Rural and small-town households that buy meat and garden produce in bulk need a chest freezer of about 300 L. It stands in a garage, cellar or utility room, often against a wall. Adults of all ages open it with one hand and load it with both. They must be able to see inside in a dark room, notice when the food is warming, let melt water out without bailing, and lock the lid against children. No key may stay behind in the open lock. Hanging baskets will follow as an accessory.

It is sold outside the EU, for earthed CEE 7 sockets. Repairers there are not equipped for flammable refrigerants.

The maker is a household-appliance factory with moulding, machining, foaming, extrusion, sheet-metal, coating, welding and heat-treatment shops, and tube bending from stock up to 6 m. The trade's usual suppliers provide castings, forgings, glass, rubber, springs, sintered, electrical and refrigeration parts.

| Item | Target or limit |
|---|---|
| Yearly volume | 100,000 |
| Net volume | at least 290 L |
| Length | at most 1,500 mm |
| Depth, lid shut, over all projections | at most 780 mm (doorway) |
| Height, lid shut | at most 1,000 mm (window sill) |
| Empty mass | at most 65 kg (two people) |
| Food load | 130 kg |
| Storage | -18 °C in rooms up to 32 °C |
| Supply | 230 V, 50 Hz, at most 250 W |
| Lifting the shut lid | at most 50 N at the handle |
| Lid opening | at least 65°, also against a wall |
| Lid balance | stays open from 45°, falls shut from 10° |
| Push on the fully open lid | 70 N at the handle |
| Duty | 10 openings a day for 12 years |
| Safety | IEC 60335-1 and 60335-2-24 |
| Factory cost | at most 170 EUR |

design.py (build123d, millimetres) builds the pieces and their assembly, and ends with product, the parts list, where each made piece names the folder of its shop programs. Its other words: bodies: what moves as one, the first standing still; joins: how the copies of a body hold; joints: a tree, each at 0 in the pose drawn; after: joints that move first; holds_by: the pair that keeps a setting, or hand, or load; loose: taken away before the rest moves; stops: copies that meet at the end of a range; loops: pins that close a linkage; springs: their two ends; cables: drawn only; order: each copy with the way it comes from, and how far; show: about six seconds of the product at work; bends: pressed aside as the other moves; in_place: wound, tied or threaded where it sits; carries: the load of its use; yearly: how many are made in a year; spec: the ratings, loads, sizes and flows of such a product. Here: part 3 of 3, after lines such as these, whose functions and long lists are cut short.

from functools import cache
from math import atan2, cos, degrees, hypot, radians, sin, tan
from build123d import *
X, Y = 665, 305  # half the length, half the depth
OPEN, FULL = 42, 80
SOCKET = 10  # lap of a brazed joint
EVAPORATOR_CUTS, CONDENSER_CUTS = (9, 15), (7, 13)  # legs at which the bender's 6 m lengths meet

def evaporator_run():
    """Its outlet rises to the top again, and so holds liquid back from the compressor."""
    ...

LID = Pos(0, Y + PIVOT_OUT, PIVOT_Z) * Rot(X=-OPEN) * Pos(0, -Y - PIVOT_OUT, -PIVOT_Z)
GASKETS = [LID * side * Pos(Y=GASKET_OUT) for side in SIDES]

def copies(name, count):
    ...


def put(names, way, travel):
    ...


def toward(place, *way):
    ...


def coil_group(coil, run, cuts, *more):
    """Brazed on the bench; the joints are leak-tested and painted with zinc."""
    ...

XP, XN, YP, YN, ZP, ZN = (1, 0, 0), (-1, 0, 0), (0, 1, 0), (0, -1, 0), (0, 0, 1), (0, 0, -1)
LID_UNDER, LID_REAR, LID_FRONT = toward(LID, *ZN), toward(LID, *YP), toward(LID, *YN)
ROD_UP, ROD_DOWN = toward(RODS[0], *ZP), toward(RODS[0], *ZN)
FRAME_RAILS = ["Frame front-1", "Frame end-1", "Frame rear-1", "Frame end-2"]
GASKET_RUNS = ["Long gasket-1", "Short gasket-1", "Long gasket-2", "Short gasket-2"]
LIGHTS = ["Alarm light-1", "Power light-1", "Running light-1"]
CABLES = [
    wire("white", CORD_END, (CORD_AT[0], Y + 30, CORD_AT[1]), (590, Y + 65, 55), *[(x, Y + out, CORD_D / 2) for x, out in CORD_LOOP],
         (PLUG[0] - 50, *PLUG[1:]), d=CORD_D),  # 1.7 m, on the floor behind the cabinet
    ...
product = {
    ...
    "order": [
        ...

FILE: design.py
        put("@back", YP, 50),
        put("Toothed washer-1", YP, 10), put("Bond screw-1", YP, 20), put("Toothed washer-2", YN, 15), put("Bond nut-1", YN, 15),
        coil_group("Evaporator", evaporator_run(), EVAPORATOR_CUTS, put("Reducer-1", ZN, 300),
                   *[{"put": [name], "path": [[0, 0, -SOCKET - 1], [60, 0, 0]]} for name in ("Suction line-1", "Capillary-1")]),
        {"group": "tub", "steps": [put("Tub wall-1", ZP, 100), put("@Evaporator", ZP, 650), put("Tub floor-1", ZN, 250),
                                   {"put": ["Tub seal-1"], "in_place": "poured"}, put("Drain-1", ZN, 30), put("Sensor well-1", YN, 30)]},
        put("@tub", ZP, 800),
        put("Lock bezel-1", YN, 20),
        put(["Lock barrel-1", "Lock plug-1"], YN, 30),
        put("Lock nut-1", YP, 20), put("Lock cam-1", YP, 20), put("Cam washer-1", YP, 20), put("Cam screw-1", YP, 20),
        put("Lock case-1", YP, 35),
        {"group": "frame", "steps": [put(FRAME_RAILS[0], YN, 100), put(FRAME_RAILS[1::2], YP, 100), put(FRAME_RAILS[2], YP, 100),
                                     put("Relief flap-1", YP, 20), put(copies("Frame screw", 2), YN, 20)]},
        put("@frame", ZP, 100),
        {"put": ["Cabinet foam-1"], "in_place": "poured"},
        put("Fill plug-1", ZN, 10),
        put("Filter drier-1", ZN, 200),
        {"group": "controls", "steps": [
            put("Control panel-1", YN, 20), put(["Thermostat-1", "Thermostat spindle-1"], YP, 30), put("Thermostat nut-1", YN, 20),
            put(["Dial-1", *LIGHTS], YN, 40),
            put(copies("Light nut", 3), YP, 40)]},
        {"group": "machine", "steps": [
            put("Compressor tray-1", ZP, 20), put([*copies("Mount stud", 4), "Earth stud-1"], ZN, 40),
            put([*copies("Rubber mount", 4), "Terminal block-1", "Earth washer-1"], ZP, 40),
            put(["Block screw-1", "Earth nut-1"], ZP, 25), put("Compressor-1", ZP, 40), put(copies("Mount washer", 4), ZP, 180),
            put(copies("Mount nut", 4), ZP, 180), put(["Suction loop-1", "Discharge line-1"], ZP, 140)]},
        put(["@machine", "Foot rail-1"], ZN, 220),
        put([*copies("Rail screw", 6), *copies("Foot", 4), "Spout-1"], ZN, 20),
        put([*copies("Foot screw", 4), "Spout screw-1"], ZN, 60),
        put("@controls", YN, 60),
        put(copies("Panel screw", 2), YP, 15),
        put("Grille-1", XP, 20),
        put(copies("Grille screw", 4), XP, 20),
        put("Drain plug-1", ZP, 750),
        {"group": "lid", "steps": [
            put("Lid skin-1", LID_UNDER, 50), put(["Keeper-1", *copies("Lid bracket", 2)], XP, 1350),
            put([*copies("Bracket rivet", 4), "Lead gland-2", "Toothed washer-3", "Cam cap-1"], LID_REAR, 30),
            put("Bond screw-2", LID_REAR, 20), put(["Lead gland nut-2", "Toothed washer-4", *copies("Handle bracket", 2)], LID_FRONT, 25),
            put(["Bond nut-2", *copies("Bracket screw", 2)], LID_FRONT, 25),
            put("End cap-1", XN, 20), put("End cap-2", XP, 20),
            {"group": "liner", "steps": [put("Liner-1", LID_UNDER, 50), put("Lamp holder-1", LID_UNDER, 40),
                                         put(copies("Hook cap", 2), toward(LID, *ZP), 70),
                                         *[put(name, toward(place, *YN), 30) for name, place in zip(GASKET_RUNS, GASKETS)]]},
            put("@liner", LID_UNDER, 30),
            {"put": ["Lid foam-1"], "in_place": "poured"},
            put("Fill plug-2", LID_REAR, 10), put("Bulb-1", XN, 25), put("Lamp cover-1", LID_UNDER, 40),
            put("Handle-1", LID_FRONT, 30), put(copies("Handle screw", 2), LID_UNDER, 20),
            put(copies("Hinge wing", 2), LID_REAR, 20), put(copies("Wing screw", 8), LID_REAR, 30)]},
        put(copies("Hinge base", 2), YP, 20),
        put(copies("Base screw", 8), YP, 60),
        put("@lid", ZP, 100),
        put(copies("Wave washer", 4), YP, 40),
        put([*copies("Hinge pin", 2), *copies("Trunnion", 2)], XN, 60),
        put(copies("Spring rod", 2), ROD_UP, 170),
        put(["Hinge pin-3", "Hinge pin-4"], XN, 60),
        put([*copies("Pin clip", 4), *copies("Trunnion clip", 2)], ZP, 15),
        put(copies("Spring cup", 2), ROD_DOWN, 150),
        put(copies("Spring", 2), ROD_DOWN, 150),
        put(copies("Spring seat", 2), ROD_DOWN, 30),
        put(copies("Spring nut", 2), ROD_DOWN, 25),

        put(copies("Hinge cover", 2), YP, 70),
        put(copies("Cover screw", 4), YP, 20),
        put("Mains plug-1", YP, 50),
    ],
    "cables": CABLES,
    "carries": [{"on": ["Tub floor-1"], "newtons": 1500}],
    "spec": {
        "volts": 230, "watts": 185, "size": [2 * X, None, None],
        "loads": [{"joint": "lid", "newtons": 70}, {"in": "Condenser middle-1", "bar": 20}],
    },
    "show": [{"move": {"lid": FULL - OPEN}, "light": True, "seconds": 1.2}, {"move": {"lid": -OPEN}, "seconds": 2},
             {"move": {"lock": 90, "dial": 90}, "seconds": 0.8},
             {"move": {"lock": 0}, "seconds": 0.6}, {"move": {"lid": 0}, "seconds": 1.4}],
}
